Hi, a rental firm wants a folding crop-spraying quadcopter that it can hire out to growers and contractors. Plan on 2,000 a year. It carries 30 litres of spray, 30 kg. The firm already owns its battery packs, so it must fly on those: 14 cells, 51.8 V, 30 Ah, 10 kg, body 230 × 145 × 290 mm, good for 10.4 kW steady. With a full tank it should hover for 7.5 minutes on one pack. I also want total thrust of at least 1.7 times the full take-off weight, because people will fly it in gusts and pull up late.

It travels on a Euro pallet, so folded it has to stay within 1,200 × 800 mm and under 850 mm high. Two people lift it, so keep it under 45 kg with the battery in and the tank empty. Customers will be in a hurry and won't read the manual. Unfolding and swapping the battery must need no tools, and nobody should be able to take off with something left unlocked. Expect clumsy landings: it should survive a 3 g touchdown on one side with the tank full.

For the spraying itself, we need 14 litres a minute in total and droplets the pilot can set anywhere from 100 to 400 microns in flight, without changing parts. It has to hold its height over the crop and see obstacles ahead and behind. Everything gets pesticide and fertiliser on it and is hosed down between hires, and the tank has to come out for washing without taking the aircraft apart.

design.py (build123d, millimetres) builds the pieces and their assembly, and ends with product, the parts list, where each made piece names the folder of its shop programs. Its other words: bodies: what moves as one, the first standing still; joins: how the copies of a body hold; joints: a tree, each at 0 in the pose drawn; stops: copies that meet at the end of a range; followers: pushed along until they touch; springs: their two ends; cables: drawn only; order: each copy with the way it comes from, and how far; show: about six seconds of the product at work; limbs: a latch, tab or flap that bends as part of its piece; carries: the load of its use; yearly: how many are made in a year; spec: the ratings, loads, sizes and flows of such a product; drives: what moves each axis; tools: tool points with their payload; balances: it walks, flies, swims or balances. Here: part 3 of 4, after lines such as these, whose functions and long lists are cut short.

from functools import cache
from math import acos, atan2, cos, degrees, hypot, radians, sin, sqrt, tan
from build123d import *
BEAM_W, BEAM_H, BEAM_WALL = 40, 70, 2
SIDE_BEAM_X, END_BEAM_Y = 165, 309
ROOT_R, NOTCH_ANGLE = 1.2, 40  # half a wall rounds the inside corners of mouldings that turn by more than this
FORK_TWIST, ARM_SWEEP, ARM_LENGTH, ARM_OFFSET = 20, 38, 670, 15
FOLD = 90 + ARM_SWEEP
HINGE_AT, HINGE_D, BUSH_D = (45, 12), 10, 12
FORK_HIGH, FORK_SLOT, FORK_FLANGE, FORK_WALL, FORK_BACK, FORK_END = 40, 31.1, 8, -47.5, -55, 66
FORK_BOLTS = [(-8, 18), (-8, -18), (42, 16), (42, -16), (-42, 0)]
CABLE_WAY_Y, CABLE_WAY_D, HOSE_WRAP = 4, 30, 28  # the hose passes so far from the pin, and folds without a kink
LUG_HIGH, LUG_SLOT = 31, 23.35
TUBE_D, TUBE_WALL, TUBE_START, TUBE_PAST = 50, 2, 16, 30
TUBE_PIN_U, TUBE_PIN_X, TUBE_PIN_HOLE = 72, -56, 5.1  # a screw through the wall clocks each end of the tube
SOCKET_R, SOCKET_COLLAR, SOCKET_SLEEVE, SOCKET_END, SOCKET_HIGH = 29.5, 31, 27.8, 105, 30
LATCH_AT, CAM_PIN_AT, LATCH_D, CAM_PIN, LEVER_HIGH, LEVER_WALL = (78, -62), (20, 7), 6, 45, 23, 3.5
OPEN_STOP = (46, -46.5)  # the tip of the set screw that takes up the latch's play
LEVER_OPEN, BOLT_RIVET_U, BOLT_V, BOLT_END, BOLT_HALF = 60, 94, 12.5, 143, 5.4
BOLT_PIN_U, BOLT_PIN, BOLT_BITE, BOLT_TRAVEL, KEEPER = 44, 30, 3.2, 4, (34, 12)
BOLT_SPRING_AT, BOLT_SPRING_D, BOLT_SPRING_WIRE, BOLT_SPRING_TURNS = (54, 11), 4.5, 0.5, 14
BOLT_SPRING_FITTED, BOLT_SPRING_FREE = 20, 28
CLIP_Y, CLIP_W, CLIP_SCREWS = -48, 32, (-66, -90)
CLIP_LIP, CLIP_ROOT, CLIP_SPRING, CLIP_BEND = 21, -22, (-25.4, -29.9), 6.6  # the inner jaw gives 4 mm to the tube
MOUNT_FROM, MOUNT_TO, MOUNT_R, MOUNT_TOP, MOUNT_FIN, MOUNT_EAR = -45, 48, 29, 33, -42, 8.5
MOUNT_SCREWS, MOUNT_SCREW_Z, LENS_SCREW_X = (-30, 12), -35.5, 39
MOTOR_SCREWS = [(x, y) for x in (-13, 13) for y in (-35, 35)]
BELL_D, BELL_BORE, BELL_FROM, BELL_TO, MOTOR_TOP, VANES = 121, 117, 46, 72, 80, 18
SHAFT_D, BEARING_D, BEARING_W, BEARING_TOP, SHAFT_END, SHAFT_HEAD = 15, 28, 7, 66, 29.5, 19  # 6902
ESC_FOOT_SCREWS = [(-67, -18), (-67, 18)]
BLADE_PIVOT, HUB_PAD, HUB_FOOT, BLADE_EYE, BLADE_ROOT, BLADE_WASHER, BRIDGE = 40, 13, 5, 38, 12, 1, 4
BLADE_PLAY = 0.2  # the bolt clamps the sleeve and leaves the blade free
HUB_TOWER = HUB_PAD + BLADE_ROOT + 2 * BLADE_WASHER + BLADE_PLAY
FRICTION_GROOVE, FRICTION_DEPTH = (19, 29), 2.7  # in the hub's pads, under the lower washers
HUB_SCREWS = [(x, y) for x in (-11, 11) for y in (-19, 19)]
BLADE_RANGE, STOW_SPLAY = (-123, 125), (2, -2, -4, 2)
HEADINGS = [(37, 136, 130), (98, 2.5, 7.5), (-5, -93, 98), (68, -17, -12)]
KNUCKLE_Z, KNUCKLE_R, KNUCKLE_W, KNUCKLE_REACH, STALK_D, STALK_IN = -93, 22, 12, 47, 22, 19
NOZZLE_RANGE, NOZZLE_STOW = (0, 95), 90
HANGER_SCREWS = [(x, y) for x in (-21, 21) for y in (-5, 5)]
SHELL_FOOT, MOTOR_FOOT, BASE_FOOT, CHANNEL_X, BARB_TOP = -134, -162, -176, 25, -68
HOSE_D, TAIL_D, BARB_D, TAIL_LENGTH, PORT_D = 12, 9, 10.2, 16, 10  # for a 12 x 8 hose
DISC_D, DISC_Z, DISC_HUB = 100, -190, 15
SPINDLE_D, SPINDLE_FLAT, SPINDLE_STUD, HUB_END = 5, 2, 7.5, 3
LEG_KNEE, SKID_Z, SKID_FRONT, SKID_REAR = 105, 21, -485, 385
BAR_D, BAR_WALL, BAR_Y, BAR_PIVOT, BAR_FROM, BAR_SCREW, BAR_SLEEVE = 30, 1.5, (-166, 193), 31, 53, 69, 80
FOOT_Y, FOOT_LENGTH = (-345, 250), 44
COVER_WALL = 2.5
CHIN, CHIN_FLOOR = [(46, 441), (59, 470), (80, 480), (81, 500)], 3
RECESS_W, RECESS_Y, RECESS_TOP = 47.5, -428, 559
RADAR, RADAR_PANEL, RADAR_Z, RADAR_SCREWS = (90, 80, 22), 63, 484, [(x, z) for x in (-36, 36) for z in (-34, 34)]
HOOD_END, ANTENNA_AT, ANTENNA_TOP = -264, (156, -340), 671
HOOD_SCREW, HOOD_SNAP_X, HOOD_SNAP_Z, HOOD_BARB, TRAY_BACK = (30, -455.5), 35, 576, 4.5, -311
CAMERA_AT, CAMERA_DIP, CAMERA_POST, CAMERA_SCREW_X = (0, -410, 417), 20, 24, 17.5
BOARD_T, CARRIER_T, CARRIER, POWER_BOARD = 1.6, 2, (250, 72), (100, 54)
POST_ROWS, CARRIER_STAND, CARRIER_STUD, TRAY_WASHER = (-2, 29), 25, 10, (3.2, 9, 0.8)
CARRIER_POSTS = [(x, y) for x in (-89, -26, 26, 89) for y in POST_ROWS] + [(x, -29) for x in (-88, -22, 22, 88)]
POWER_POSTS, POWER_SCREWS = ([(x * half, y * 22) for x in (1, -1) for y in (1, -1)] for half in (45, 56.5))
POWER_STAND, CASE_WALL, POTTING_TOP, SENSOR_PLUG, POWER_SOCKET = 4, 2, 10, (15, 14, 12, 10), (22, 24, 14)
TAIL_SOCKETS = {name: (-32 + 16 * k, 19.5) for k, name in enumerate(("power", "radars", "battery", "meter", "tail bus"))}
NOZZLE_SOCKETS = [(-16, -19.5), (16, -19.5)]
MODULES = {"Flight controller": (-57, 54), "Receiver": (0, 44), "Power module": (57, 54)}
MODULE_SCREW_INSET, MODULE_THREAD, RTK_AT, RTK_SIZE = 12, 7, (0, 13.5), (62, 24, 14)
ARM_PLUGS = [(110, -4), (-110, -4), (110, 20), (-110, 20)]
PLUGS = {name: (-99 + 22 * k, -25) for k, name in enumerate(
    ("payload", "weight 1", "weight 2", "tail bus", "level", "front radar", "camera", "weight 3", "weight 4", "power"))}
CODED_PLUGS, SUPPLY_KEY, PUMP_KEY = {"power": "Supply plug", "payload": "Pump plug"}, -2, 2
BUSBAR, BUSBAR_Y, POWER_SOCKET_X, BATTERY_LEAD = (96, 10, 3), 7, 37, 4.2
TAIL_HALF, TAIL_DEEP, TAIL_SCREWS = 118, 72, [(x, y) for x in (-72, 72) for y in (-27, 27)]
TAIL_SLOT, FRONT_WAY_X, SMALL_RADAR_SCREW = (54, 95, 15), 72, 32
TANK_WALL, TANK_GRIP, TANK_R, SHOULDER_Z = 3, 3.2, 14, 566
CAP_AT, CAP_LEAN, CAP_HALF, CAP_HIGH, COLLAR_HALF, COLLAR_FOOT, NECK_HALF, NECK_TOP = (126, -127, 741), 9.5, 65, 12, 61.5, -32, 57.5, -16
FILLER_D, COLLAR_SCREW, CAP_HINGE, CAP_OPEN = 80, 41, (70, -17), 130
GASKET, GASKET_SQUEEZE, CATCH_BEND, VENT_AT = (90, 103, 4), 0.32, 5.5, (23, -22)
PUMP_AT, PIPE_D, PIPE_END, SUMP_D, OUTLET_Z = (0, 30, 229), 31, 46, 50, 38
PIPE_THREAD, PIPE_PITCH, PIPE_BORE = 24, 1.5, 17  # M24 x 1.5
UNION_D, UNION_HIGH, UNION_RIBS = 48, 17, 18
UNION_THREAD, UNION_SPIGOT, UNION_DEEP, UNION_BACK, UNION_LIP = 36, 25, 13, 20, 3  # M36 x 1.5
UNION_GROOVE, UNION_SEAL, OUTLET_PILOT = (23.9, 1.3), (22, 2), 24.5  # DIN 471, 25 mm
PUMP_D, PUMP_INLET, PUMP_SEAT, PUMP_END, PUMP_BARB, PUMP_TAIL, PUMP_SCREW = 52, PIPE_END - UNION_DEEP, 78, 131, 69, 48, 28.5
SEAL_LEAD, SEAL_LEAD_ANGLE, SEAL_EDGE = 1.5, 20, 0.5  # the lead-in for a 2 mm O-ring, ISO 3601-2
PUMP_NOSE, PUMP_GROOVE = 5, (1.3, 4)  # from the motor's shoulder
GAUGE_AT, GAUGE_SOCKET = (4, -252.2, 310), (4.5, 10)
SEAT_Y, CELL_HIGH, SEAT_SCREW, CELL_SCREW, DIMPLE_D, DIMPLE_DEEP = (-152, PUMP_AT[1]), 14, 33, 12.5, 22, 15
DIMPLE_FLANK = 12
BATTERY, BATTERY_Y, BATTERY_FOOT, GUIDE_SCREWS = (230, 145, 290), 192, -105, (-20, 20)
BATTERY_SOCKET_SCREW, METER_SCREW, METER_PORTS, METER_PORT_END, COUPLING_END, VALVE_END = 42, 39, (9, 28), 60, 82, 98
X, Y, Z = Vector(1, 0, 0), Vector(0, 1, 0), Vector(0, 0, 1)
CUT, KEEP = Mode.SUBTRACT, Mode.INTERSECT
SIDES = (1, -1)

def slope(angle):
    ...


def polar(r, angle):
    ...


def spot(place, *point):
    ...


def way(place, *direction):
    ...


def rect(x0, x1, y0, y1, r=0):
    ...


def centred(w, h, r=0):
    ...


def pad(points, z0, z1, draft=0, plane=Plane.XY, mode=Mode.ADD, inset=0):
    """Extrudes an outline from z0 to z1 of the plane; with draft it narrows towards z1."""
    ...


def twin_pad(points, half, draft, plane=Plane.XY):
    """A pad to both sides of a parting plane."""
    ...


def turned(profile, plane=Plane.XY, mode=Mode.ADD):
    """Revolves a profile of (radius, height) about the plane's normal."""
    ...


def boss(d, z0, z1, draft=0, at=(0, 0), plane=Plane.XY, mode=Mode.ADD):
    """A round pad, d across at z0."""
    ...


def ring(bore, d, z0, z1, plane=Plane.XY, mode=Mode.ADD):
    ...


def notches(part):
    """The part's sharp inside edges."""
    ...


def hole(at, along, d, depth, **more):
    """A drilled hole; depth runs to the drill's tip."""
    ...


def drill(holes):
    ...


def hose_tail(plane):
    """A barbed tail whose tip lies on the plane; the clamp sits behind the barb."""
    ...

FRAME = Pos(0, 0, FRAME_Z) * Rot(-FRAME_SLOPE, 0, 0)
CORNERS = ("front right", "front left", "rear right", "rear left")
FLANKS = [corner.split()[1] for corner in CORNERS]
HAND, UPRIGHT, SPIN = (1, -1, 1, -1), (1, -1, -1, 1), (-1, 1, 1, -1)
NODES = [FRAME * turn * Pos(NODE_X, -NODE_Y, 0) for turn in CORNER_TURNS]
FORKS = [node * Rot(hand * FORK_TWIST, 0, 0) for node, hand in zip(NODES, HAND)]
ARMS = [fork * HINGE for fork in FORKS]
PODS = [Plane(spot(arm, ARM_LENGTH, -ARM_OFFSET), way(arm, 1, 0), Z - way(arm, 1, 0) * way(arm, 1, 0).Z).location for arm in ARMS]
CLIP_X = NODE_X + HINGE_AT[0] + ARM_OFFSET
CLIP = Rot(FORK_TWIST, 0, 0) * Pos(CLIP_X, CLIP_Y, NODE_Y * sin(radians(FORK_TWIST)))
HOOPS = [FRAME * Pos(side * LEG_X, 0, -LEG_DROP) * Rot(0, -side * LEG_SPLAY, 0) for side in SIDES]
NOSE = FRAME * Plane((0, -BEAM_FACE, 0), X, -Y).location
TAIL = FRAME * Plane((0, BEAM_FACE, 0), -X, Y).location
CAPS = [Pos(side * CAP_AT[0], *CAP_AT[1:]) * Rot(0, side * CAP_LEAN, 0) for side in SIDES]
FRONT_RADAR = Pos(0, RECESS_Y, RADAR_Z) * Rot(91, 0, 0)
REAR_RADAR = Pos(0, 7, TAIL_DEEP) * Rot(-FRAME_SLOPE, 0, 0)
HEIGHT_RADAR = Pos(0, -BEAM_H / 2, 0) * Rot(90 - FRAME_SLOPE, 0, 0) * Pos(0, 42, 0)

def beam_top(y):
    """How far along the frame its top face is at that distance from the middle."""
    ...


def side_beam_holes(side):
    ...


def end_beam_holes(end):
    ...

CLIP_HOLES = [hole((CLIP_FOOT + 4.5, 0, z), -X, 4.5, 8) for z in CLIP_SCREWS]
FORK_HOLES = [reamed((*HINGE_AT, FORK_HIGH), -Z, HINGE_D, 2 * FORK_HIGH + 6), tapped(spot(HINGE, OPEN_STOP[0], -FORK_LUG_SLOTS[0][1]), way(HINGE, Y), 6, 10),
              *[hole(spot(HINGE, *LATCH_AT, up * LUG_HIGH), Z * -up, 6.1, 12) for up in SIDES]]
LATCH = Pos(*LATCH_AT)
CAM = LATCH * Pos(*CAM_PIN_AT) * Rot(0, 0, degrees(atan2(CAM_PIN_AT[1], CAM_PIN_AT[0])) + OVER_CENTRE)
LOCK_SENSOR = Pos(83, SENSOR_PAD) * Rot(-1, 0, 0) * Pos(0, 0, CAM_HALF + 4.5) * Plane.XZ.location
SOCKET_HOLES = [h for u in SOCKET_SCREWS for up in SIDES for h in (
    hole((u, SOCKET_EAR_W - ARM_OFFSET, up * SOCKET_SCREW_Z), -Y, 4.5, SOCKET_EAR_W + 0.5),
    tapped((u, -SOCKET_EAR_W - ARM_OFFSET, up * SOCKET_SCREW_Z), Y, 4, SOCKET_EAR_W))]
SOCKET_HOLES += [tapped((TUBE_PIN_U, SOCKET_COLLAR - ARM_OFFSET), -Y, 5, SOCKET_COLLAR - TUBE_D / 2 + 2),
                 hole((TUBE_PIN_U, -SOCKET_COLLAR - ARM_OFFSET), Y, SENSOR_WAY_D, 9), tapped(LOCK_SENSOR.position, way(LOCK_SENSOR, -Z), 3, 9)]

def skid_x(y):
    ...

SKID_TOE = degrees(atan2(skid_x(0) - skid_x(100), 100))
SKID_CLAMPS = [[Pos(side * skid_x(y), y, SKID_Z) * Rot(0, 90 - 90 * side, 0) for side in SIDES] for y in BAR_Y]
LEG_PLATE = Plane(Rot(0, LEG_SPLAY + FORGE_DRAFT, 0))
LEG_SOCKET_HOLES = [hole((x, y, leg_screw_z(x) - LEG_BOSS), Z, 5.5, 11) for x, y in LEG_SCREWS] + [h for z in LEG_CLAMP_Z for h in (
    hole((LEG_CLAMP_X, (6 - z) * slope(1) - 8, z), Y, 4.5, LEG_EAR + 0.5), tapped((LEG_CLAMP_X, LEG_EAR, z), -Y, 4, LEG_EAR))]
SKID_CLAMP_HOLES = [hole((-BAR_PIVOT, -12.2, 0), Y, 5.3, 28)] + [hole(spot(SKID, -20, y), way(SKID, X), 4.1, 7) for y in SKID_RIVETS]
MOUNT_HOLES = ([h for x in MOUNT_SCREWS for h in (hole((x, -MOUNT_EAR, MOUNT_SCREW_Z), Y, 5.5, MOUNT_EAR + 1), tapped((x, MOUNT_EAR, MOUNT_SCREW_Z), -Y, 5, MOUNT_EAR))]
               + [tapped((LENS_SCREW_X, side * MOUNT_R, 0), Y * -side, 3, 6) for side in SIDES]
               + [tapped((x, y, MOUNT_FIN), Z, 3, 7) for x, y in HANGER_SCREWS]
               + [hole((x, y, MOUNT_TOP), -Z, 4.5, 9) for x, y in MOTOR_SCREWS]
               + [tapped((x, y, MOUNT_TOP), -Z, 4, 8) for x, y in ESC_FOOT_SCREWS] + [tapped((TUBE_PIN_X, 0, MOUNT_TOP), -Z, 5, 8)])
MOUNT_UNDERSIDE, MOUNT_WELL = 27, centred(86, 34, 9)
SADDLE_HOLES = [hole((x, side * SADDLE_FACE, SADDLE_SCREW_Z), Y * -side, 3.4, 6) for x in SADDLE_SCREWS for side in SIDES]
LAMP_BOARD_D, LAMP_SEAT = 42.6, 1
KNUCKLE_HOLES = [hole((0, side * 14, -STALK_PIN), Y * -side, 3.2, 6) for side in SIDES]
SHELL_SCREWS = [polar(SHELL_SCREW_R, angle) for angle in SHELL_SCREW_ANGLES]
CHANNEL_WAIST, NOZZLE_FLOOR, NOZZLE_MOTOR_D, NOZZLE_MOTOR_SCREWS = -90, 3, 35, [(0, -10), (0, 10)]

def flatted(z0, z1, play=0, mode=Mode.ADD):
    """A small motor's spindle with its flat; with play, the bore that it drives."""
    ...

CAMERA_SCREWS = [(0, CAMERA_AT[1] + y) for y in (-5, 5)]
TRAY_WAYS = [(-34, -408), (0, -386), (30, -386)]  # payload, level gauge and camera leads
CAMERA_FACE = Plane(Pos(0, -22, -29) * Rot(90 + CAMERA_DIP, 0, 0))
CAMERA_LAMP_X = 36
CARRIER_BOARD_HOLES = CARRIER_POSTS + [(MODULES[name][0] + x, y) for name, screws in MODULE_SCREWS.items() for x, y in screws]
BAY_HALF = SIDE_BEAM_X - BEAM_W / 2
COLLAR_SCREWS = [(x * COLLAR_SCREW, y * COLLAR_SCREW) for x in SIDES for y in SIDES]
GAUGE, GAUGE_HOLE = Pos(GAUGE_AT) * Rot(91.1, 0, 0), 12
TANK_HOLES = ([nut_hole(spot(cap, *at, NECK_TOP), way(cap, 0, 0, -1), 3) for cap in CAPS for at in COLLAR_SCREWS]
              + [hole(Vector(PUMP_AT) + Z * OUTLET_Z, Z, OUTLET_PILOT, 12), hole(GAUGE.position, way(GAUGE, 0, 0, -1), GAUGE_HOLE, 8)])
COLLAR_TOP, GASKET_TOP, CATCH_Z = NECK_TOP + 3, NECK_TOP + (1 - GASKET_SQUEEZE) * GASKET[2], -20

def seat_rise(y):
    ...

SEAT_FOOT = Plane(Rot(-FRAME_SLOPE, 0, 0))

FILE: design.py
SEAT_HOLES = [hole(spot(SEAT_FOOT.location, 0, end * SEAT_SCREW, 4), -SEAT_FOOT.z_dir, 4.5, 7) for end in SIDES]


def tank_seat(y, drilled):
    top = seat_rise(y)
    with BuildPart() as seat:
        pad(centred(40, 2 * SEAT_SCREW + 14, 5), -14, 18, 1)
        split(bisect_by=SEAT_FOOT.offset(4), keep=Keep.BOTTOM)
        pad(centred(37, 26, 6), -8, top, 0.7)
        pad(centred(31, 20, 3), -8, top - 3.5, 0.7, mode=CUT)
        split(bisect_by=SEAT_FOOT)
        boss(6, top, top - 4, 1, mode=CUT)
        for side in SIDES:
            boss(7, top - 1, top - 9, 1, (side * CELL_SCREW, 0))
            boss(2.3, top, top - 7.5, at=(side * CELL_SCREW, 0), mode=CUT)
        if drilled:
            drill(SEAT_HOLES)
    return seat.part


def make_front_tank_seat(drilled=True):
    return tank_seat(SEAT_Y[0], drilled)


def make_rear_tank_seat(drilled=True):
    return tank_seat(SEAT_Y[1], drilled)


def make_load_cell(cone=False):
    with BuildPart() as cell:
        pad(centred(33, 22, 6), 0, 3)
        boss(18, 3, CELL_HIGH - 4, 8)
        pad(centred(18, 60, 4), CELL_HIGH - 4, CELL_HIGH)
        if cone:
            boss(DIMPLE_D - 4.2, CELL_HIGH, CELL_HIGH + DIMPLE_DEEP - 1, DIMPLE_FLANK)
        for side in SIDES:
            boss(3.2, 0, 3, at=(side * CELL_SCREW, 0), mode=CUT)
    return cell.part


def make_gauge_bush():
    r = GAUGE_HOLE / 2
    with BuildPart() as bush:
        turned([(4, 2), (8, 2), (8, 0), (r, 0), (r, -TANK_WALL), (r + 0.8, -TANK_WALL), (r - 0.2, -TANK_WALL - 2), (4, -TANK_WALL - 2)])
    return bush.part


def make_level_gauge():
    with BuildPart() as gauge:
        turned([(0, -12), (3.5, -12), (4.8, -5), (4.35, -5), (4.35, 2), (8, 2), (8, 4), (4, GAUGE_SOCKET[0]), (4, GAUGE_SOCKET[1]), (0, GAUGE_SOCKET[1])])
    return gauge.part


def make_gauge_plug():  # M8, IEC 61076-2-104
    with BuildPart() as plug:
        turned([(4, GAUGE_SOCKET[0]), (5, GAUGE_SOCKET[0]), (5, 13), (4.2, 13), (4.2, 21, 2), (0, 21), (0, GAUGE_SOCKET[1]), (4, GAUGE_SOCKET[1])])
        boss(7, 0, -16, 4, (0, 17), Plane.XZ)
    return plug.part


# Pumps; z runs outward from the middle of the tee
# Three unions: the tee's spigot bottoms in the socket, and the nut draws it home by a circlip, however the pump or the tee is turned

FACE_SEAL, SEAL_RIM, PIPE_KEY = 2, (31.6, 36), 14  # the drain's rim is the stop that leaves its O-ring squeezed by a fifth
TEE_UP, TEE_DOWN = OUTLET_Z - 3, 22
TEE_BORE, UNION_SOCKET, UNION_NOSE = PIPE_THREAD - PIPE_PITCH, UNION_SPIGOT + 0.2, 4
UNION_NOSE_D = UNION_SEAL[0] + 0.2  # stretches the O-ring, which stays on as the union is made
SEAL_RAMP = SEAL_LEAD * slope(SEAL_LEAD_ANGLE)
UNION_BORE, UNION_RUN_OUT = UNION_THREAD - 1.6, 2.3
UNIONS = [(Plane.YZ, PIPE_END), (Plane.ZY, PIPE_END), (Plane.XY, TEE_UP)]
TEE_PORTS = [*UNIONS, (Plane.YX, TEE_DOWN)]
TEE_HOLES = [hole(Z * -TEE_DOWN, Z, TEE_BORE, TEE_DOWN, tap=PIPE_THREAD, pitch=PIPE_PITCH, tap_depth=12, countersink=PIPE_THREAD + 1)]
PLUG_THREAD = (-TEE_DOWN - FACE_SEAL, 9 - TEE_DOWN)


def tee_core(k, mode=Mode.ADD):
    plane, end = TEE_PORTS[k]
    boss(TEE_BORE - 1.2 if k == len(UNIONS) else PIPE_BORE + (k == 2) * 0.5, end, 0, 0.5, plane=plane, mode=mode)


def make_pump_tee(drilled=True):
    r, spigot, groove, nose = PIPE_D / 2, UNION_SPIGOT / 2, UNION_GROOVE[0] / 2, UNION_NOSE_D / 2
    with BuildPart() as tee:
        boss(PIPE_D - 4, UNION_BACK + 1 - PIPE_END, PIPE_END - UNION_BACK - 1, plane=Plane.YZ)
        turned([(0, 14), (r - 1.2, 14, 1.5), (r - 1.2, -16), (r, -17.5), (SEAL_RIM[1] / 2, 2 - TEE_DOWN), (SEAL_RIM[1] / 2, -TEE_DOWN), (0, -TEE_DOWN)])
        ring(*SEAL_RIM, -TEE_DOWN, -TEE_DOWN - FACE_SEAL)
        for plane, end in UNIONS:
            near = end - UNION_BACK + UNION_LIP - 0.1
            far = near + UNION_GROOVE[1]
            turned([(0, 13), (spigot, 13), (spigot, near), (groove, near), (groove, far), (spigot, far), (spigot, end - UNION_NOSE),
                    (nose, end - UNION_NOSE), (nose, end - SEAL_LEAD, SEAL_EDGE), (nose - SEAL_RAMP, end, SEAL_EDGE), (0, end)], plane)
        for k in range(4):
            tee_core(k, CUT)
        if drilled:
            drill(TEE_HOLES)
    return tee.part


def make_union_nut(threaded=True):
    r = UNION_D / 2
    with BuildPart() as nut:
        boss(UNION_D - 5, 0, UNION_HIGH, 0.5)
        with PolarLocations(0, UNION_RIBS):
            pad(rect(r - 4, r, -1.6, 1.6, 1), 0, UNION_HIGH, 0.5)
        boss(UNION_SPIGOT + 0.5, UNION_LIP, 0, 1, mode=CUT)
        boss(UNION_BORE - 0.6, UNION_HIGH, UNION_LIP, 1, mode=CUT)
        if threaded:
            boss(UNION_BORE, UNION_HIGH, UNION_LIP, mode=CUT)
            boss(UNION_THREAD, UNION_HIGH, UNION_LIP + UNION_RUN_OUT, mode=CUT)
    return nut.part


def union_socket(seat, mode=Mode.ADD):
    r, mouth = UNION_SOCKET / 2, seat - UNION_DEEP
    turned([(0, mouth), (r + 0.11 + SEAL_RAMP, mouth), (r + 0.11, mouth + SEAL_LEAD, SEAL_EDGE), (r, seat), (0, seat)], mode=mode)


def pipe_spigot(root, tip, finished, d=PIPE_THREAD):
    boss(d + (0 if finished else 0.8), root, tip, 0 if finished else 0.8)


def make_tank_outlet(finished=True):  # spin-welded under the sump from outside
    top = OUTLET_Z + TANK_WALL
    with BuildPart() as outlet:
        boss(SUMP_D - 8, TEE_UP, OUTLET_Z, 1)
        boss(OUTLET_PILOT, OUTLET_Z, top, 1)
        pipe_spigot(TEE_UP, TEE_UP - UNION_DEEP, finished, UNION_THREAD)
        union_socket(TEE_UP, CUT)
        boss(PIPE_BORE + 1.5, top, TEE_UP, 1, mode=CUT)
    return outlet.part


def make_drain_plug(finished=True):
    root, tip = PLUG_THREAD
    with BuildPart() as plug:
        turned([(0, root), (23, root), (23, root - 2), (19.5, root - 6, 1.5), (17.3, root - 6), (17, root - 3, 1.5), (0, root - 3)])
        pipe_spigot(root, tip, finished)
        pad(hexagon(PIPE_KEY), root - 3, tip - 3, 0.5, mode=CUT)
        fillet(notches(plug.part).filter_by(Plane.XY), ROOT_R)
    return plug.part


PUMP_HOLES = [hole((side * PUMP_SCREW, 0, PUMP_END), -Z, 2.3, 9) for side in SIDES]
PUMP_CAP_EAR = PUMP_SCREW + 4.5


def make_pump_housing(drilled=True):
    r, out = UNION_THREAD / 2, PUMP_D / 2
    with BuildPart() as housing:
        turned([(0, PUMP_INLET), (r, PUMP_INLET), (r, PIPE_END - 2), (r - 1.8, PIPE_END - 0.5), (r - 1.8, PIPE_END + 2), (13, PIPE_END + 4, 0.9), (13, 51, 0.9),
                (out - 1.2, 60), (out - 1.2, PUMP_SEAT - 2), (out, PUMP_SEAT), (out, PUMP_END), (0, PUMP_END)])
        boss(HOSE_D, 20, PUMP_TAIL - TAIL_LENGTH, at=(0, PUMP_BARB), plane=Plane.YZ)
        hose_tail(Plane((PUMP_TAIL, 0, PUMP_BARB), Y, X))
        twin_pad(rect(-PUMP_SCREW - 3.2, PUMP_SCREW + 3.2, PUMP_END - 10, PUMP_END + 1), 3, 1, Plane.XZ)
        split(bisect_by=Plane.XY.offset(PUMP_END), keep=Keep.BOTTOM)
        pump_room(mode=CUT)
        union_socket(PIPE_END, CUT)
        pump_outlet(CUT)
        if drilled:
            drill(PUMP_HOLES)
    return housing.part


def pump_outlet(mode=Mode.ADD):
    boss(6.4, PUMP_TAIL, 18, 0.5, (0, PUMP_BARB), Plane.YZ, mode)


def pump_room(mode=Mode.ADD):
    r, bore = PIPE_BORE / 2, 20.95
    turned([(0, PIPE_END), (r, PIPE_END), (r + 0.5, 52), (20.8, 61, 2), (bore, PUMP_SEAT - SEAL_LEAD, SEAL_EDGE), (bore + SEAL_RAMP, PUMP_SEAT, SEAL_EDGE),
            (22.6, PUMP_SEAT), (23.1, PUMP_END), (0, PUMP_END)], mode=mode)


def make_pump_cap():
    with BuildPart() as cap:
        turned([(5, PUMP_END), (PUMP_D / 2, PUMP_END), (PUMP_D / 2 - 0.2, PUMP_END + 3, 2), (5, PUMP_END + 3)])
        for side in SIDES:
            pad(rect(side * 20, side * PUMP_CAP_EAR, -5, 5, 3), PUMP_END, PUMP_END + 3, 1)
            boss(3.2, PUMP_END, PUMP_END + 3, at=(side * PUMP_SCREW, 0), mode=CUT)
    return cap.part


def make_pump_motor():  # its O-ring lies between the housing's lead-in and the outlet
    bore, nose = SPINDLE_D / 2 + 0.02, PUMP_SEAT - PUMP_NOSE
    with BuildPart() as motor:
        turned([(bore, nose), (20.1, nose, SEAL_EDGE), (20.1, PUMP_SEAT - 2), (20.8, PUMP_SEAT - 2), (20.8, PUMP_SEAT), (22.5, PUMP_SEAT), (22.5, PUMP_END),
                (0, PUMP_END), (0, PUMP_END - 6), (bore, PUMP_END - 6)])
        ring(38.6, PUMP_D, *(PUMP_SEAT - z for z in PUMP_GROOVE), mode=CUT)
    return motor.part


IMPELLER_BACK, IMPELLER_BORE = PUMP_SEAT - 11, 6
IMPELLER_SEAT = IMPELLER_BACK - IMPELLER_BORE


def make_pump_spindle():
    with BuildPart() as spindle:
        boss(SPINDLE_D, PUMP_END - 6, IMPELLER_BACK + 1)
        flatted(IMPELLER_SEAT, IMPELLER_BACK + 1)
        boss(3, IMPELLER_SEAT, IMPELLER_SEAT - SPINDLE_STUD)
    return spindle.part


def make_impeller():
    nose = -IMPELLER_BORE - HUB_END
    with BuildPart() as impeller:
        with PolarLocations(0, 6):
            pad([(7, 0), (13, 1.5, 8), (17, 6.5), (15.6, 7.7), (12, 3.2, 6.2), (6.6, 1.8)], -2, -13, 1)
        turned([(0, 0), (20, 0), (20, -2), (4.8, -2), (4.5, nose, 1), (0, nose)])
        fillet(notches(impeller.part), 1)
        turned([(0, 0), (19, 0), (18.7, -6.6), (9, -14), (0, -14)], mode=KEEP)  # the vanes run 1 mm off the housing's cone
        flatted(-IMPELLER_BORE, 0, 0.06, CUT)
        boss(3.2, 0, nose, mode=CUT)
    return impeller.part


def make_flow_meter():
    with BuildPart() as meter:
        pad(centred(90, 34, 5), 0, 4)
        pad(centred(68, 34, 5), 4, 44)
        for side in SIDES:
            boss(4.5, 0, 4, at=(side * METER_SCREW, 0), mode=CUT)
            for x in METER_PORTS:
                boss(PORT_D, 44, METER_PORT_END, at=(side * x, 0))
            ring(PORT_D - 1, PORT_D + 1, 48, 50, Plane((side * METER_PORTS[0], 0, 0)), CUT)
    return meter.part


def port_fitting(d, end):
    """A body that goes over a port of the flow meter and ends in a hose tail."""
    turned([(PORT_D / 2, 46), (d / 2, 46), (d / 2, end - TAIL_LENGTH, 2), (0, end - TAIL_LENGTH), (0, METER_PORT_END), (PORT_D / 2, METER_PORT_END)])
    hose_tail(Plane.XY.offset(end))

def make_check_valve():  # keeps the tank from siphoning out through the nozzle
    with BuildPart() as valve:
        port_fitting(18, VALVE_END)
    return valve.part


def make_quick_coupling():  # a thumb on its latch frees the pump's hose, so that the tank lifts out
    with BuildPart() as coupling:
        port_fitting(16, COUPLING_END)
        ring(PORT_D - 1, PORT_D + 1, 48, 50)
        pad(rect(-5, 5, -12, -6.5, 1.5), 47, 58)
    return coupling.part


def make_hose_clamp():  # pinched to 12 inside, it squeezes the stretched hose's wall by a fifth; drawn in one with that wall
    with BuildPart() as clamp:
        ring(TAIL_D, HOSE_D + 1, -13.5, -6.5)
        pad(rect(-2.5, 2.5, 5.8, 9.3, 1), -13.5, -6.5)
    return clamp.part


# Standard and bought parts

HEADS = {"ISO4762": {3: (5.5, 3, 2.5), 4: (7, 4, 3), 5: (8.5, 5, 4), 6: (10, 6, 5), 8: (13, 8, 6)},
         "ISO7380": {3: (5.7, 1.65, 2), 4: (7.6, 2.2, 2.5), 5: (9.5, 2.75, 3), 6: (10.5, 3.3, 4)}}
LOCK_NUTS = {3: (5.5, 2.4, 4), 5: (8, 4.7, 6.2), 6: (10, 5.2, 7), 8: (13, 6.8, 9.2)}


def hexagon(flats):
    return [polar(flats / sqrt(3), 60 * k) for k in range(6)]


def make_screw(standard, d, length):
    across, high, key = HEADS[standard][d]
    crown = [(across / 2, 0.9 * high), (0.45 * across, high)] if standard == "ISO4762" else [(across / 2, 0.15 * high), (0.42 * across, 0.65 * high, high), (0.24 * across, high)]
    with BuildPart() as screw:
        turned([(0, -length), (0.4 * d, -length), (d / 2, 0.1 * d - length), (d / 2, 0), (across / 2, 0), *crown, (0, high)])
        pad(hexagon(key), high, 0.45 * high, mode=CUT)
    return screw.part


def make_tapping_screw(length):
    with BuildPart() as screw:
        turned([(0, -length), (0.3, -length), (1.45, 2.3 - length), (1.45, 0), (2.75, 0), (2.75, 1.4), (1.8, 2.4), (0, 2.4)])
        with PolarLocations(0, 2, angular_range=180):
            pad(centred(3, 0.7), 2.4, 1.1, mode=CUT)
    return screw.part


def make_lock_nut(d):
    flats, body, high = LOCK_NUTS[d]
    with BuildPart() as nut:
        pad(hexagon(flats), 0, body)
        boss(0.94 * flats, body, high, 15)
        boss(d, 0, high, mode=CUT)
    return nut.part


def make_ring(bore, d, high):
    with BuildPart() as washer:
        ring(bore, d, 0, high)
    return washer.part


def make_disc_spring():  # 1 high when free
    with BuildPart() as spring:
        turned([(6.25, 0), (6.25, 0.7), (3.1, 0.78), (3.1, 0.08)])
    return spring.part


def make_o_ring(bore, cord):
    with BuildPart() as seal:
        Torus((bore + cord) / 2, cord / 2)
    return seal.part


def make_dowel(d, length):
    with BuildPart() as pin:
        boss(d, 0, length)
        chamfer(pin.edges().filter_by(GeomType.CIRCLE), d / 10)
    return pin.part


def make_rivet(d, grip):
    with BuildPart() as rivet:
        boss(d, 0, -grip)
        boss(1.75 * d, 0, 0.6 * d, 35)
        boss(1.75 * d, -grip, -grip - 0.6 * d, 35)
    return rivet.part


def make_blind_rivet(grip=6.3):  # drawn in one with its mandrel
    with BuildPart() as rivet:
        turned([(0, 0.5), (1.2, 0.5), (1.2, 1.7), (3, 1.3), (4.2, 0.6), (4.2, 0), (2, 0), (2, -grip), (2.9, -grip - 0.1), (2.9, -grip - 2), (1.8, -grip - 5.6), (0, -grip - 5.6)])
    return rivet.part


def nut_thread(d, sheet):
    """How far under the face a set rivet nut's thread starts and ends."""
    return sheet + 1.2, sheet + d + 1.8


def make_rivet_nut(d, sheet, closed=False):
    r, (start, end) = d / 2 + 1, nut_thread(d, sheet)
    tail = [(r, -end - 4), (0, -end - 4), (0, -end - 3), (d / 2, -end - 3)] if closed else [(r, -end), (d / 2, -end)]
    with BuildPart() as nut:
        turned([(r - 0.65, 0), (r + 0.5, 0), (r, -0.5), (r, -sheet), (1.35 * r, -sheet), (1.35 * r, -start), (r, -start), *tail, (d / 2, -start), (r - 0.65, -start)])
    return nut.part


def make_set_screw(d, length):
    with BuildPart() as screw:
        turned([(0, -length), (0.4 * d, -length), (d / 2, 0.1 * d - length), (d / 2, 0), (0, 0)])
        pad(hexagon(d / 2), 0, -d / 2, mode=CUT)
    return screw.part


def make_thin_nut(d):
    with BuildPart() as nut:
        pad(hexagon(LOCK_NUTS[d][0]), 0, d / 2)
        boss(d, 0, d, mode=CUT)
    return nut.part


def make_hinge_pin():  # ISO 7379, 10 x 80
    with BuildPart() as pin:
        turned([(0, -13), (3.4, -13), (4, -12.4), (4, 0), (HINGE_D / 2 - 0.02, 0), (HINGE_D / 2 - 0.02, 2 * FORK_HIGH), (8, 2 * FORK_HIGH), (8, 2 * FORK_HIGH + 7, 2), (0, 2 * FORK_HIGH + 7)])
        pad(hexagon(5), 2 * FORK_HIGH + 7, 2 * FORK_HIGH + 3, mode=CUT)
    return pin.part


def make_hinge_bush():
    with BuildPart() as bush:
        turned([(HINGE_D / 2, -9), (BUSH_D / 2 - 0.45, -9), (BUSH_D / 2, -8.2), (BUSH_D / 2, 0), (9, 0), (9, 1), (HINGE_D / 2, 1)])
    return bush.part


def make_circlip(groove, thick):
    r = groove / 2
    with BuildPart() as clip:
        boss(groove + 5.3, 0, thick, at=(-0.4, 0))
        pad(rect(r - 0.15, r + 3.45, -4, 4, 1), 0, thick)
        boss(groove, 0, thick, mode=CUT)
        pad(rect(0, groove, -0.6, 0.6), 0, thick, mode=CUT)
    return clip.part


def make_standoff(length, stud):
    with BuildPart() as post:
        pad(hexagon(5.5), 0, length)
        boss(3, 0, -stud)
        boss(3, length, length - 6, mode=CUT)
    return post.part


def make_lock_sensor():  # its face lies 1 mm from the seated cam pin
    with BuildPart() as sensor:
        pad(rect(-5, 18, -4, 4, 1.5), 0, 5)
        boss(3.2, 0, 5, mode=CUT)
    return sensor.part


def make_grommet(bore, d, panel, flange):
    r, rim = d / 2, flange / 2
    with BuildPart() as grommet:
        turned([(bore / 2, -2), (rim, -2, 1), (rim, 0), (r, 0), (r, panel), (rim, panel), (rim, panel + 2, 1), (bore / 2, panel + 2)])
    return grommet.part


def make_cable_gland():
    with BuildPart() as gland:
        turned([(0, -8), (6, -8), (6, 5.5), (8.4, 5.5), (8.4, 16), (6, 22), (0, 22)])
        pad(hexagon(15), 0, 3.5)
        boss(7, -8, 22, mode=CUT)
    return gland.part


def make_gland_nut():
    with BuildPart() as nut:
        pad(hexagon(18), 0, 5)
        boss(12, 0, 5, mode=CUT)
    return nut.part


def make_payload_plug():
    with BuildPart() as plug:
        turned([(0, 0), (4, 0), (6, 10), (6, 24), (7.5, 24), (7.5, 38), (6, 38), (6, 60), (4, 66), (0, 66)])
    return plug.part


# Where each copy sits, what it moves with, and the order in which it goes in
# Every screw in a metal thread that has no lock nut goes in with threadlocker, which the joins leave out

PLACES, BODIES, JOINS, ORDER = {}, {"frame": []}, [], []
JOINTS, STOPS, LIMBS, FOLLOWERS, SPRINGS, DRIVES, CABLES = [], [], [], [], [], [], []
BENCHES = [ORDER]
FLIP = Rot(180, 0, 0)


def xyz(v):
    return [round(c, 5) for c in Vector(v)]


def copy(piece, place, body="frame"):
    PLACES.setdefault(piece, []).append(place)
    name = f"{piece}-{len(PLACES[piece])}"
    BODIES.setdefault(body, []).append(name)
    return name


def step(names, source=None, travel=60):
    BENCHES[-1].append({"put": names} if source is None else {"put": names, "from": xyz(source), "travel": travel})


def fit(piece, place, source=None, travel=60, body="frame", **joins):
    """One copy, coming from a direction of its own frame."""
    name = copy(piece, place, body)
    step([name], source and way(place, source), travel)
    JOINS.extend([name, other, kind] for kind, other in joins.items())
    return name


def fasten(piece, places, body="frame", travel=40):
    """Screws, nuts or washers, each along its own axis."""
    names, batches = [copy(piece, place, body) for place in places], {}
    for name, place in zip(names, places):
        batches.setdefault(tuple(xyz(way(place, Z))), []).append(name)
    for source, batch in batches.items():
        step(batch, source, travel)
    return names


def on(place, at, out):
    return place * Plane(at, z_dir=out).location


def heads(place, holes, d, lift=0):
    return [on(place, h["at"] - h["along"] * lift, -h["along"]) for h in holes if h["d"] == d]


def set_nuts(piece, host, places):
    JOINS.extend([name, host, "crimp"] for name in fasten(piece, places, travel=20))


def by_coding(sockets):
    """Each kind of 4-way plug, with its places."""
    places = {}
    for name, at in sockets.items():
        places.setdefault(CODED_PLUGS.get(name, "Sensor plug"), []).append(at)
    return places.items()


def fit_beam(piece, place, holes, source=None):
    beam = fit(piece, place, source)
    for size in (3, 4):
        set_nuts(f"Rivet nut M{size}", beam, heads(place, holes, size + 2))


def begin(name):
    BENCHES[-1].append({"group": name, "steps": []})
    BENCHES.append(BENCHES[-1][-1]["steps"])


def finish(source=None, travel=60):
    BENCHES.pop()
    step(["@" + BENCHES[-1][-1]["group"]], source, travel)


def hinge(name, parent, place, axis=Z, **more):
    JOINTS.append({"name": name, "type": "hinge", "on": parent, "moves": name, "at": xyz(place.position), "axis": xyz(way(place, axis)), **more})


def stop(joint, at, *between):
    STOPS.append({"joint": joint, "at": at, "between": between})


def drive(joint, fixed, moving, rated, peak, rpm):
    DRIVES.append({"joint": joint, "by": [fixed, moving], "rated": rated, "peak": peak, "speed": 6 * rpm, "brake": False})


def assemble_frame():
    """Every spigot is bonded with structural epoxy, and screwed."""
    nodes, side_beams = ("Node A", "Node B") * 2, ("Side beam right", "Side beam left")
    for end, piece in ((-1, "Front beam"), (1, "Rear beam")):
        if end > 0:
            for side, name in zip(SIDES, side_beams):
                fit_beam(name, FRAME * Pos(side * SIDE_BEAM_X, 0), side_beam_holes(side), Y)
            begin("tail frame")
        beam = FRAME * Pos(0, end * END_BEAM_Y)
        fit_beam(piece, beam, end_beam_holes(end))
        for k, name in zip((1 + end, 2 + end), side_beams):
            node = fit(nodes[k], NODES[k], X, glue=f"{piece}-1")
            JOINS.append([node, f"{name}-1", "glue"])
        fasten("Button screw M5x10", heads(beam, end_beam_holes(end), 5.5))
    finish(way(FRAME, Y))
    fasten("Button screw M5x10", [p for side in SIDES for p in heads(FRAME * Pos(side * SIDE_BEAM_X, 0), side_beam_holes(side), 5.5)])
    for side in SIDES:
        fit("Beam grommet", FRAME * Pos(side * FRONT_WAY_X, -END_BEAM_Y, BEAM_H / 2) * FLIP, -Z, 20, snap="Front beam-1")
    for k, fork in enumerate(FORKS):
        name = fit("Hinge fork", fork, X)
        fit("Hinge sleeve", on(fork, (FORK_FLANGE + 1.5, CABLE_WAY_Y, 0), -X), -Z, 100, glue=name)
        fasten("Cap screw M6x20", [on(fork, (FORK_FLANGE, *at), X) for at in FORK_BOLTS], travel=100)
    for k, place in enumerate(CLIPS):
        fit(f"Arm clip {FLANKS[k]}", place, X)
        fasten("Button screw M4x12", heads(place, CLIP_HOLES, 4.5, -0.62))


def assemble_gear():
    for k, (piece, hoop) in enumerate(zip(("Leg hoop right", "Leg hoop left"), HOOPS)):
        seats = [hoop * Pos(0, end * END_BEAM_Y) * Rot(0, 0, 180 * k) for end in SIDES]
        sockets = [fit("Leg socket", seat, -LEG_PLATE.z_dir) for seat in seats]
        fasten("Cap screw M5x12", [head for seat in seats for head in heads(seat, LEG_SOCKET_HOLES, 5.5)], travel=80)
        begin(piece.lower())
        name = fit(piece, hoop)
        for y in FOOT_Y:
            fit("Foot", Pos(SIDES[k] * skid_x(y), y, SKID_Z) * Rot(0, 0, SIDES[k] * SKID_TOE) * Rot(90, 0, 0), -Y, glue=name)
        for place in (clamps[k] for clamps in SKID_CLAMPS):
            fit("Skid clamp", place, -X)
            fasten("Blind rivet", heads(place, SKID_CLAMP_HOLES, 4.1))
        finish(way(hoop, -Z), 90)
        fasten("Button screw M4x16", [head for seat in seats for head in heads(seat, LEG_SOCKET_HOLES, 4.5)])
        JOINS.extend([socket, name, "clamp"] for socket in sockets)
    for y, bar, clamps in zip(BAR_Y, ("Front crossbar", "Rear crossbar"), SKID_CLAMPS):
        begin(bar.lower())
        fit(bar, Pos(0, y, SKID_Z))
        for place in clamps:
            fit("Bar end", place, X)
        cross_bolts("Button screw M5x45", clamps, BAR_SCREW, 18.22)
        finish(-Z)
        cross_bolts("Button screw M5x30", clamps, BAR_PIVOT, 12.12)


def cross_bolts(screw, clamps, x, half):
    fasten(screw, [on(place, (-x, -half, 0), -Y) for place in clamps], travel=60)
    fasten("Lock nut M5", [on(place, (-x, half, 0), Y) for place in clamps])


def assemble_tail():
    for side in SIDES:
        place = FRAME * Plane((side * BAY_HALF, BATTERY_Y, 0), Y * -side, X * -side).location
        fit("Battery guide", place, Z)
        fasten("Button screw M4x12", [place * Pos(0, z, 4) for z in GUIDE_SCREWS])
    for piece, place, x in (("Battery socket", BATTERY_SOCKET, BATTERY_SOCKET_SCREW), ("Flow meter", METER, METER_SCREW)):
        fit(piece, place, Z)
        fasten("Button screw M4x12", [place * Pos(side * x, 0, 4) for side in SIDES])
    for side in SIDES:  # a push-in collet grips the meter's port
        valve = fit("Check valve", METER * Pos(side * METER_PORTS[1], 0), Z, 30, press="Flow meter-1")
        fit("Hose clamp", METER * Pos(side * METER_PORTS[1], 0, VALVE_END), Z, 20, crimp=valve)
        coupling = fit("Quick coupling", METER * Pos(side * METER_PORTS[0], 0), Z, 30, snap="Flow meter-1")
        fit("Hose clamp", METER * Pos(side * METER_PORTS[0], 0, COUPLING_END), Z, 20, crimp=coupling)
    begin("power unit")
    case = fit("Power case", TAIL)
    board = fit("Power board", TAIL * Pos(0, 0, POWER_STAND), Z)
    bars = [fit("Busbar", POWER_TOP * Pos(0, side * BUSBAR_Y), Z, solder=board) for side in SIDES]
    for side in SIDES:
        name = fit("Arm power socket", POWER_TOP * Pos(side * POWER_SOCKET_X, 0, BUSBAR[2]), Z)
        JOINS.extend([name, bar, "solder"] for bar in bars)
    for piece, places in (*by_coding(TAIL_SOCKETS), ("Nozzle plug", NOZZLE_SOCKETS)):
        JOINS.extend([name, board, "solder"] for name in fasten(piece, [POWER_TOP * Pos(*at) for at in places]))
    resin = fit("Potting", TAIL, glue=case)
    BENCHES[-1][-1]["in_place"] = "poured"
    JOINS.append([resin, board, "glue"])
    finish(way(TAIL, Z))
    fasten("Button screw M3x10", [TAIL * Pos(*at, CASE_WALL) for at in POWER_SCREWS])
    begin("tail cover")
    fit("Tail cover", TAIL)
    for place in (TAIL * REAR_RADAR, TAIL * HEIGHT_RADAR):
        fit("Small radar", place, Z)
        fasten("Button screw M3x12", [place * Pos(side * SMALL_RADAR_SCREW, 0, 4) for side in SIDES])
        fasten("Lock nut M3", [place * Pos(side * SMALL_RADAR_SCREW, 0, -COVER_WALL) * FLIP for side in SIDES], travel=12)
    finish(way(TAIL, Z))
    fasten("Button screw M4x10", [TAIL * Pos(*at, COVER_WALL) for at in TAIL_SCREWS], travel=80)
    for y, piece, cell in zip(SEAT_Y, ("Front tank seat", "Rear tank seat"), LOAD_CELLS):
        for side in SIDES:
            place = Pos(spot(FRAME, side * SIDE_BEAM_X, beam_top(y), BEAM_H / 2))
            fit(piece, place, Z)
            fasten("Button screw M4x12", heads(place, SEAT_HOLES, 4.5), travel=16)
            fit(cell, place * Pos(0, 0, seat_rise(y)), Z)
            fasten("Tapping screw", [place * Pos(x * CELL_SCREW, 0, seat_rise(y) + 3) for x in SIDES])


def assemble_nose():
    begin("nose")
    tray = fit("Nose tray", Pos())
    for place in RADIO_ANTENNAS:
        fit("Radio antenna", place, Z, 15, glue=tray)
    fit("Front radar", FRONT_RADAR, Z)
    fasten("Button screw M3x30", [FRONT_RADAR * Pos(*at, RADAR[2]) for at in RADAR_SCREWS])
    fasten("Lock nut M3", [FRONT_RADAR * Pos(*at, -COVER_WALL) * FLIP for at in RADAR_SCREWS], travel=8)
    fasten("Cable gland", [Pos(*at, CHIN[0][1] + CHIN_FLOOR) for at in TRAY_WAYS])
    fasten("Gland nut", [Pos(*at, CHIN[0][1]) * FLIP for at in TRAY_WAYS])
    begin("camera")
    camera = fit("Camera", Pos(CAMERA_AT))
    for side in SIDES:
        fit("Camera lamp", Pos(CAMERA_AT) * CAMERA_FACE.location * Pos(side * CAMERA_LAMP_X, 0), Z, glue=camera)
    fit("Camera bracket", Pos(CAMERA_AT), Z)
    fasten("Button screw M3x8", [Pos(CAMERA_AT) * Pos(side * CAMERA_SCREW_X, 0, 4) for side in SIDES])
    finish(-Z)
    fasten("Tapping screw", [Pos(*at, CHIN[0][1] + CHIN_FLOOR) for at in CAMERA_SCREWS])
    finish(way(NOSE, Z))
    fasten("Large washer M3", [NOSE * Pos(*at, COVER_WALL) for at in CARRIER_POSTS], travel=15)
    fasten("Long standoff", [NOSE * Pos(*at, COVER_WALL + TRAY_WASHER[2]) for at in CARRIER_POSTS], travel=15)
    begin("avionics")
    board = fit("Carrier board", CARRIER_TOP * Pos(0, 0, -CARRIER_T))
    for piece, (x, _) in MODULES.items():
        fit(piece, CARRIER_TOP * Pos(x, 0, -CARRIER_T), -Z)  # it plugs on to a row of pins that is left out
    fasten("Button screw M3x8", [CARRIER_TOP * Pos(*at) for at in CARRIER_BOARD_HOLES[len(CARRIER_POSTS):]])
    fit("RTK module", CARRIER_TOP * Pos(*RTK_AT), Z, solder=board)
    for piece, places in (("Arm plug", ARM_PLUGS), *by_coding(PLUGS)):
        names = fasten(piece, [CARRIER_TOP * Pos(*at) for at in places])
        JOINS.extend([name, board, "solder"] for name in names)
    finish(way(NOSE, Y), 140)
    fasten("Cap screw M3x6", [CARRIER_TOP * Pos(*at) for at in CARRIER_POSTS], travel=30)
    begin("hood")
    hood = fit("Hood", Pos(), snap=tray)
    for side in SIDES:
        fit("Antenna", Pos(side * ANTENNA_AT[0], ANTENNA_AT[1], ANTENNA_TOP - COVER_WALL), -Z, 100, glue=hood)
    finish(Z)
    fasten("Tapping screw", [Pos(side * HOOD_SCREW[0], HOOD_SCREW[1], RECESS_TOP) * FLIP for side in SIDES])


def heading(pod, angle):
    """A heading on the ground as an angle about the motor's axis."""
    along = Vector(*polar(1, angle))
    return degrees(atan2(along.dot(way(pod, Y)), along.dot(way(pod, X))))


def assemble_motor(k):
    pod, arm, rotor = PODS[k], f"{CORNERS[k]} arm", f"{CORNERS[k]} rotor"
    carrier, outers, inners = fit("Stator carrier", pod, body=arm), [], []
    for z in (BEARING_TOP - BEARING_W, MOUNT_TOP):
        if z == MOUNT_TOP:
            fit("Bearing spacer", pod * Pos(0, 0, z + BEARING_W), -Z, body=arm)
            fit("Inner spacer", pod * Pos(0, 0, z + BEARING_W), -Z, body=rotor)
        outers.append(copy("Bearing outer ring", pod * Pos(0, 0, z), arm))
        inners.append(copy("Bearing inner ring", pod * Pos(0, 0, z), rotor))
        step([outers[-1], inners[-1]], way(pod, -Z))
    stator = fit("Stator", pod, Z, body=arm, glue=carrier)
    begin(f"{CORNERS[k]} bell")
    lid = fit("Bell lid", ROTORS[k], body=rotor)
    shaft = fit("Motor shaft", ROTORS[k], Z, body=rotor, press=lid)
    magnets = fit("Magnet ring", ROTORS[k], -Z, body=rotor, glue=lid)
    finish(way(pod, Z))
    fit("Circlip", pod * Pos(0, 0, MOUNT_TOP - 1.05), -Z, 10, rotor, snap=shaft)
    JOINS.extend([[name, carrier, "press"] for name in outers] + [[name, shaft, "press"] for name in inners])
    hinge(rotor, arm, pod)
    drive(rotor, stator, magnets, 9.5, 20, 3500)


def assemble_latch(k, socket):
    root, latch, catch = ARMS[k], f"{CORNERS[k]} latch", f"{CORNERS[k]} bolt"
    pivot, upright = root * LATCH, Rot(90 - 90 * UPRIGHT[k], 0, 0)
    place = pivot * Pos(0, 0, UPRIGHT[k] * (LEVER_HIGH - LUG_SLOT))
    begin(latch)
    lever = fit("Latch lever", place, body=latch)
    pin = fit("Cam pin", place * Pos(*CAM_PIN_AT, -CAM_PIN / 2), Z, body=latch, press=lever)
    finish(way(root * CAM, -Y))
    washer = fit("Wave washer", pivot * upright * Pos(0, 0, LUG_SLOT - 0.6), X, 30)
    fasten("Button screw M6x70", [pivot * upright * Pos(0, 0, LUG_HIGH)], travel=90)
    fasten("Lock nut M6", [pivot * upright * FLIP * Pos(0, 0, LUG_HIGH)])
    seat = on(place, BOLT_SPRING_AT, X)
    begin(catch)
    bolt = fit("Latch bolt", place, body=catch)
    spring = fit("Bolt spring", seat, Z, 9.5, latch)
    finish()
    BENCHES[-1][-1]["path"] = [xyz(way(place, along) * far) for along, far in ((X, BOLT_TRAVEL), (Y, 4.9), (X, 110))]
    guide = fit("Bolt pin", place * Pos(BOLT_PIN_U, BOLT_V, -BOLT_PIN / 2), Z, body=latch, press=lever)
    fit("Bolt rivet", place * Pos(BOLT_RIVET_U, BOLT_V, 10.1), Z, body=latch)
    hinge(latch, "frame", pivot, -Z, range=[0, LEVER_OPEN], holds_by=[washer, lever], after={catch: BOLT_TRAVEL})
    hinge(catch, latch, place * Pos(BOLT_RIVET_U, BOLT_V), X, type="slide", range=[0, BOLT_TRAVEL])
    SPRINGS.append({"copy": spring, "from": [catch, xyz(seat.position)], "to": [latch, xyz(spot(seat, 0, 0, BOLT_SPRING_FITTED))]})
    stop(latch, 0, pin, socket)
    stop(latch, LEVER_OPEN, lever, f"Hinge fork-{k + 1}")
    for end in (0, BOLT_TRAVEL):
        stop(catch, end, bolt, guide)
    return pin


def assemble_arm(k):
    root, pod, arm = ARMS[k], PODS[k], f"{CORNERS[k]} arm"
    upright = Rot(90 - 90 * UPRIGHT[k], 0, 0)
    begin(arm)
    mount = fit("Motor mount", pod, body=arm)
    tube = fit(f"Arm tube {FLANKS[k]}", pod, -X, 130, arm, clamp=mount)
    fasten("Button screw M5x10", [pod * Pos(TUBE_PIN_X, 0, MOUNT_TOP)], arm)
    fasten("Cap screw M5x16", heads(pod, MOUNT_HOLES, 5.5), arm)
    begin(f"{CORNERS[k]} motor")
    assemble_motor(k)
    finish(way(pod, Z))
    fasten("Cap screw M4x14", [pod * Pos(x, y, MOUNT_UNDERSIDE + (abs(y) - 2) * slope(1)) * FLIP for x, y in MOTOR_SCREWS], arm)
    fit("Speed controller", pod, Z, body=arm)
    fasten("Cap screw M4x10", [pod * Pos(*at, MOUNT_TOP + 4) for at in ESC_FOOT_SCREWS], arm, 60)
    fit("Controller saddle", pod, -Z, 80, arm)
    fasten("Button screw M3x8", heads(pod, SADDLE_HOLES, 3.4, -0.05), arm)
    tip = pod * Plane.YZ.offset(MOUNT_TO).location
    if k < 2:
        begin(f"{CORNERS[k]} lamp")
        lens = fit("Lamp lens", tip, body=arm)
        fit("Lamp board", tip * Pos(0, 0, LAMP_SEAT - BOARD_T), -Z, body=arm, glue=lens)
        finish(way(tip, Z))
    else:
        fit("End cap", tip, Z, body=arm)
    fasten("Button screw M3x8", [on(pod, (LENS_SCREW_X, side * MOUNT_R, 0), Y * side) for side in SIDES], arm)
    socket = fit("Arm socket", root, -X, 110, arm, clamp=tube)
    fasten("Button screw M5x8", heads(root, SOCKET_HOLES, 4.2), arm)
    fasten("Cap screw M4x16", heads(root, SOCKET_HOLES, 4.5), arm)
    fit("Lead sleeve", on(root, (TUBE_PIN_U, -SOCKET_COLLAR - ARM_OFFSET - 1), Y), -Z, 20, arm, glue=socket)
    fit("Lock sensor", root * LOCK_SENSOR, Z, 30, arm)
    fasten("Button screw M3x10", [root * LOCK_SENSOR * Pos(0, 0, 5)], arm)
    for turn in (Pos(), FLIP):
        fit("Hinge bush", root * turn * Pos(0, 0, SOCKET_HIGH), Z, 20, arm, press=socket)
    finish(way(root, 1, 1), 130)
    fit("Hinge pin", root * upright * Pos(0, 0, -FORK_HIGH), Z, 100)
    fasten("Lock nut M8", [root * upright * FLIP * Pos(0, 0, FORK_HIGH)])
    pin = assemble_latch(k, socket)
    adjuster = fit("Set screw M6x12", on(root, OPEN_STOP, -Y) * Pos(0, 0, 12), Z, 40)
    fasten("Thin nut M6", heads(FORKS[k], FORK_HOLES, 5))
    hinge(arm, "frame", root, range=[0, FOLD], after=stowed(k), holds_by=[pin, socket])
    stop(arm, 0, socket, adjuster)
    clip = f"Arm clip {FLANKS[k]}-{k // 2 + 1}"
    stop(arm, FOLD, tube, clip)
    jaw = f"{CORNERS[k]} jaw"
    LIMBS.append({"name": jaw, "of": clip, "box": [[CLIP_ROOT, -CLIP_W, CLIP_SPRING[1] - 3], [TUBE_D, CLIP_W, 0.2 - CLIP_LIP]],
                  "at": xyz(spot(CLIPS[k], CLIP_ROOT, 0, sum(CLIP_SPRING) / 2)), "axis": xyz(way(CLIPS[k], Y)), "range": [0, CLIP_BEND]})
    FOLLOWERS.append({"joint": jaw, "between": [jaw, tube], "toward": -1})


def assemble_nozzle(k):
    arm, nozzle, disc = (f"{CORNERS[k]} {part}" for part in ("arm", "nozzle", "disc"))
    place = PODS[k] * Pos(0, 0, KNUCKLE_Z)
    fit("Nozzle hanger", place, -Z, body=arm)
    fasten("Button screw M3x10", [place * Pos(*at, KNUCKLE_REACH) * FLIP for at in HANGER_SCREWS], arm)
    upper = fit("Knuckle", place * FLIP, Z, body=arm)
    fasten("Tapping screw", heads(place * FLIP, KNUCKLE_HOLES, 3.2), arm)
    begin(nozzle)
    fit("Nozzle base", place, body=nozzle)
    motor, spindle = copy("Nozzle motor", place, nozzle), copy("Nozzle spindle", place, disc)
    step([motor, spindle], way(place, Z))
    fasten("Button screw M3x8", [place * Pos(*at, MOTOR_FOOT - NOZZLE_FLOOR) * FLIP for at in NOZZLE_MOTOR_SCREWS], nozzle)
    fit("Channel seal", place * Pos(CHANNEL_X, 0, SHELL_FOOT - 0.6), Z, body=nozzle)
    shell = fit("Nozzle shell", place, Z, body=nozzle)
    fit("Hose clamp", place * Pos(CHANNEL_X, 0, BARB_TOP), Z, body=nozzle, crimp=shell)
    fasten("Tapping screw", [place * Pos(*at, SHELL_FOOT - NOZZLE_FLOOR) * FLIP for at in SHELL_SCREWS], nozzle)
    fit("Spray disc", place * Pos(0, 0, DISC_Z), -Z, body=disc)
    fasten("Lock nut M5", [place * Pos(0, 0, DISC_Z) * FLIP], disc)
    knuckle = fit("Knuckle", place, Z, body=nozzle)
    fasten("Tapping screw", heads(place, KNUCKLE_HOLES, 3.2), nozzle)
    finish(way(place, Y))
    out = Y * HAND[k]  # the nut faces away from the leg when the arm is folded
    fasten("Button screw M6x35", [on(place, out * -KNUCKLE_W, -out)], arm, 50)
    for piece, stack in (("Washer M6", 0), ("Disc spring", 1.6), ("Lock nut M6", 2.35)):
        fasten(piece, [on(place, out * (KNUCKLE_W + stack), out)], arm)
    hinge(nozzle, arm, place, Y, range=list(NOZZLE_RANGE), holds_by=[upper, knuckle])
    stop(nozzle, 0, knuckle, upper)
    hinge(disc, nozzle, place)
    drive(disc, motor, spindle, 0.4, 0.6, 11500)


def blade_fold(k, n):
    """How far blade n of rotor k stands from straight."""
    angle = heading(PODS[k], HEADINGS[k][n + 1]) - heading(PODS[k], HEADINGS[k][0]) - 180 * n
    return round((angle + 180) % 360 - 180, 1)


def blade_name(k, n):
    return f"{CORNERS[k]} blade {'AB'[n]}"


def stowed(k):
    """What is set before the arm folds: latch open, blades side by side along the arm, nozzle tucked in."""
    folds = [blade_fold(k, n) for n in (0, 1)]
    pose = {f"{CORNERS[k]} bolt": BOLT_TRAVEL, f"{CORNERS[k]} latch": LEVER_OPEN}
    if folds[0] * folds[1] > 0:
        pose[blade_name(k, 1)] = round(folds[0] + 180 - folds[1], 1)
    aim = 180 + STOW_SPLAY[k] - heading(PODS[k], HEADINGS[k][1])
    pose[f"{CORNERS[k]} rotor"] = round((aim + 180) % 360 - 180)
    if k > 1:
        pose[f"{CORNERS[k]} nozzle"] = NOZZLE_STOW
    return pose


def assemble_propeller(k):
    rotor, seat = f"{CORNERS[k]} rotor", ROTORS[k] * Pos(0, 0, MOTOR_TOP)
    fit("Hub", seat, Z, body=rotor)
    fasten("Cap screw M4x14", [seat * Pos(*at, HUB_FOOT) for at in HUB_SCREWS], rotor)
    pivots = [seat * Rot(0, 0, 180 * n) * Pos(BLADE_PIVOT, 0, HUB_PAD) for n in (0, 1)]
    for n, pivot in enumerate(pivots):
        name, fold = blade_name(k, n), blade_fold(k, n)
        fit("Friction ring", pivot * Pos(0, 0, (BLADE_PLAY - FRICTION_DEPTH) / 2), Z, body=rotor)
        lifted = pivot * Pos(0, 0, BLADE_PLAY)  # the ring presses blade and washers up against the bridge
        washer = fit("Blade washer", lifted, Z, body=rotor)
        place = lifted * Pos(0, 0, BLADE_WASHER + BLADE_ROOT / 2) * Rot(0, 0, fold)
        blade = fit("Blade CCW" if SPIN[k] > 0 else "Blade CW", place, way(Rot(0, 0, -fold), X), 120, name)
        fit("Blade washer", lifted * Pos(0, 0, BLADE_WASHER + BLADE_ROOT), Z, body=rotor)
        fit("Pivot sleeve", pivot, Z, body=rotor)
        ends = sorted(SPIN[k] * limit - fold for limit in BLADE_RANGE)
        hinge(name, rotor, pivot, range=ends, holds_by=[washer, blade], after={blade_name(k, 1 - n): -blade_fold(k, 1 - n)})
    fit("Hub bridge", seat * Pos(0, 0, HUB_TOWER), Z, body=rotor)
    fasten("Cap screw M8x30", [pivot * Pos(0, 0, HUB_TOWER - HUB_PAD + BRIDGE) for pivot in pivots], rotor)

def assemble_tank():
    begin("tank")
    tank, centre = fit("Tank", Pos()), Pos(PUMP_AT)
    set_nuts("Closed rivet nut", tank, heads(Pos(), TANK_HOLES, 5))
    bush = fit("Gauge bush", GAUGE, Z, 20, snap=tank)
    fit("Level gauge", GAUGE, Z, snap=bush)
    fit("Tank outlet", centre, -Z, weld=tank)
    begin("pump unit")
    tee = fit("Pump tee", centre)
    for plane, end in UNIONS:
        port = centre * plane.offset(end).location
        fit("Union nut", port * Pos(0, 0, -UNION_BACK), Z)
        fit("Union circlip", port * Pos(0, 0, UNION_LIP - UNION_BACK), Z, snap=tee)
        fit("Union seal", port * Pos(0, 0, -(UNION_NOSE + SEAL_LEAD) / 2), Z)
    fit("Pipe seal", centre * Pos(0, 0, -TEE_DOWN - FACE_SEAL / 2), -Z)
    fit("Drain plug", centre, -Z)
    for name, place in zip(("right pump", "left pump"), PUMPS):
        housing = fit("Pump housing", place, Z)
        fit("Hose clamp", on(place, (PUMP_TAIL, 0, PUMP_BARB), X), Z, 20, crimp=housing)
        begin(name)
        motor, spindle = copy("Pump motor", place), copy("Pump spindle", place, name)
        step([motor, spindle])
        fit("Pump seal", place * Pos(0, 0, PUMP_SEAT - sum(PUMP_GROOVE) / 2), -Z)
        fit("Impeller", place * Pos(0, 0, IMPELLER_BACK), -Z, body=name)
        fasten("Lock nut M3", [place * Pos(0, 0, IMPELLER_SEAT - HUB_END) * FLIP], name)
        finish(way(place, Z), 90)
        fit("Pump cap", place, Z)
        fasten("Tapping screw", heads(place, PUMP_HOLES, 2.3, 3))
        hinge(name, "frame", place * Pos(0, 0, PUMP_SEAT))
        drive(name, motor, spindle, 0.035, 0.07, 8000)
    finish(-Z)
    for name, place in zip(("right cap", "left cap"), CAPS):
        fit("Cap gasket", place * Pos(0, 0, NECK_TOP), Z)
        collar = fit("Filler collar", place, Z)
        fasten("Button screw M3x12", [place * Pos(*at, COLLAR_TOP) for at in COLLAR_SCREWS])
        fit("Strainer", place * Pos(0, 0, NECK_TOP), Z, rests=tank)
        begin(name)
        cap = fit("Filler cap", place, body=name)
        fit("Vent valve", place * Pos(*VENT_AT), -Z, 30, name, snap=cap)
        finish(way(place, Z))
        fit("Cap pin", on(place, (-20, *CAP_HINGE), X), -Z, 45, press=collar)
        hinge(name, "frame", place * Pos(0, *CAP_HINGE), -X, range=[0, CAP_OPEN], holds_by=[cap, collar], after={f"{name} catch": CATCH_BEND})
        LIMBS.append({"name": f"{name} catch", "of": cap, "box": [[-15.6, -CAP_HALF - 9, -25], [15.6, -CAP_HALF + 5, -3]],
                      "at": xyz(spot(place, 0, 1.9 - CAP_HALF, -3)), "axis": xyz(way(place, -X)), "range": [0, CATCH_BEND]})
    finish(Z, 500)
    JOINS.extend([tank, f"{cell}-{n}", "rests"] for cell in LOAD_CELLS for n in (1, 2))
    fit("Gauge plug", GAUGE, Z, 20)
    fit("Payload plug", PAYLOAD_PLUG, way(PAYLOAD_PLUG.inverse(), -Z), body="payload plug")
    hinge("payload plug", "frame", PAYLOAD_PLUG, slack=True)  # it has no hinge but hangs in its cable


def assemble_battery():
    fit("Battery", FRAME * Pos(0, BATTERY_Y), Z, 320, snap="Battery socket-1")


LOAD_CELLS = ("Load cell", "Locating load cell")
CLIPS = [FRAME * turn * Pos((side - 1) * CLIP_X, 0) * CLIP * Rot(0, 0, 90 - 90 * side) for turn in (Pos(), FLIP) for side in SIDES]
ROTORS = [pod * Rot(0, 0, heading(pod, angles[0])) for pod, angles in zip(PODS, HEADINGS)]
BATTERY_SOCKET = FRAME * Pos(0, END_BEAM_Y, BEAM_H / 2)
METER = FRAME * Pos(0, END_BEAM_Y, -BEAM_H / 2) * Rot(0, 180, 0)
POWER_TOP = TAIL * Pos(0, 0, POWER_STAND + BOARD_T)
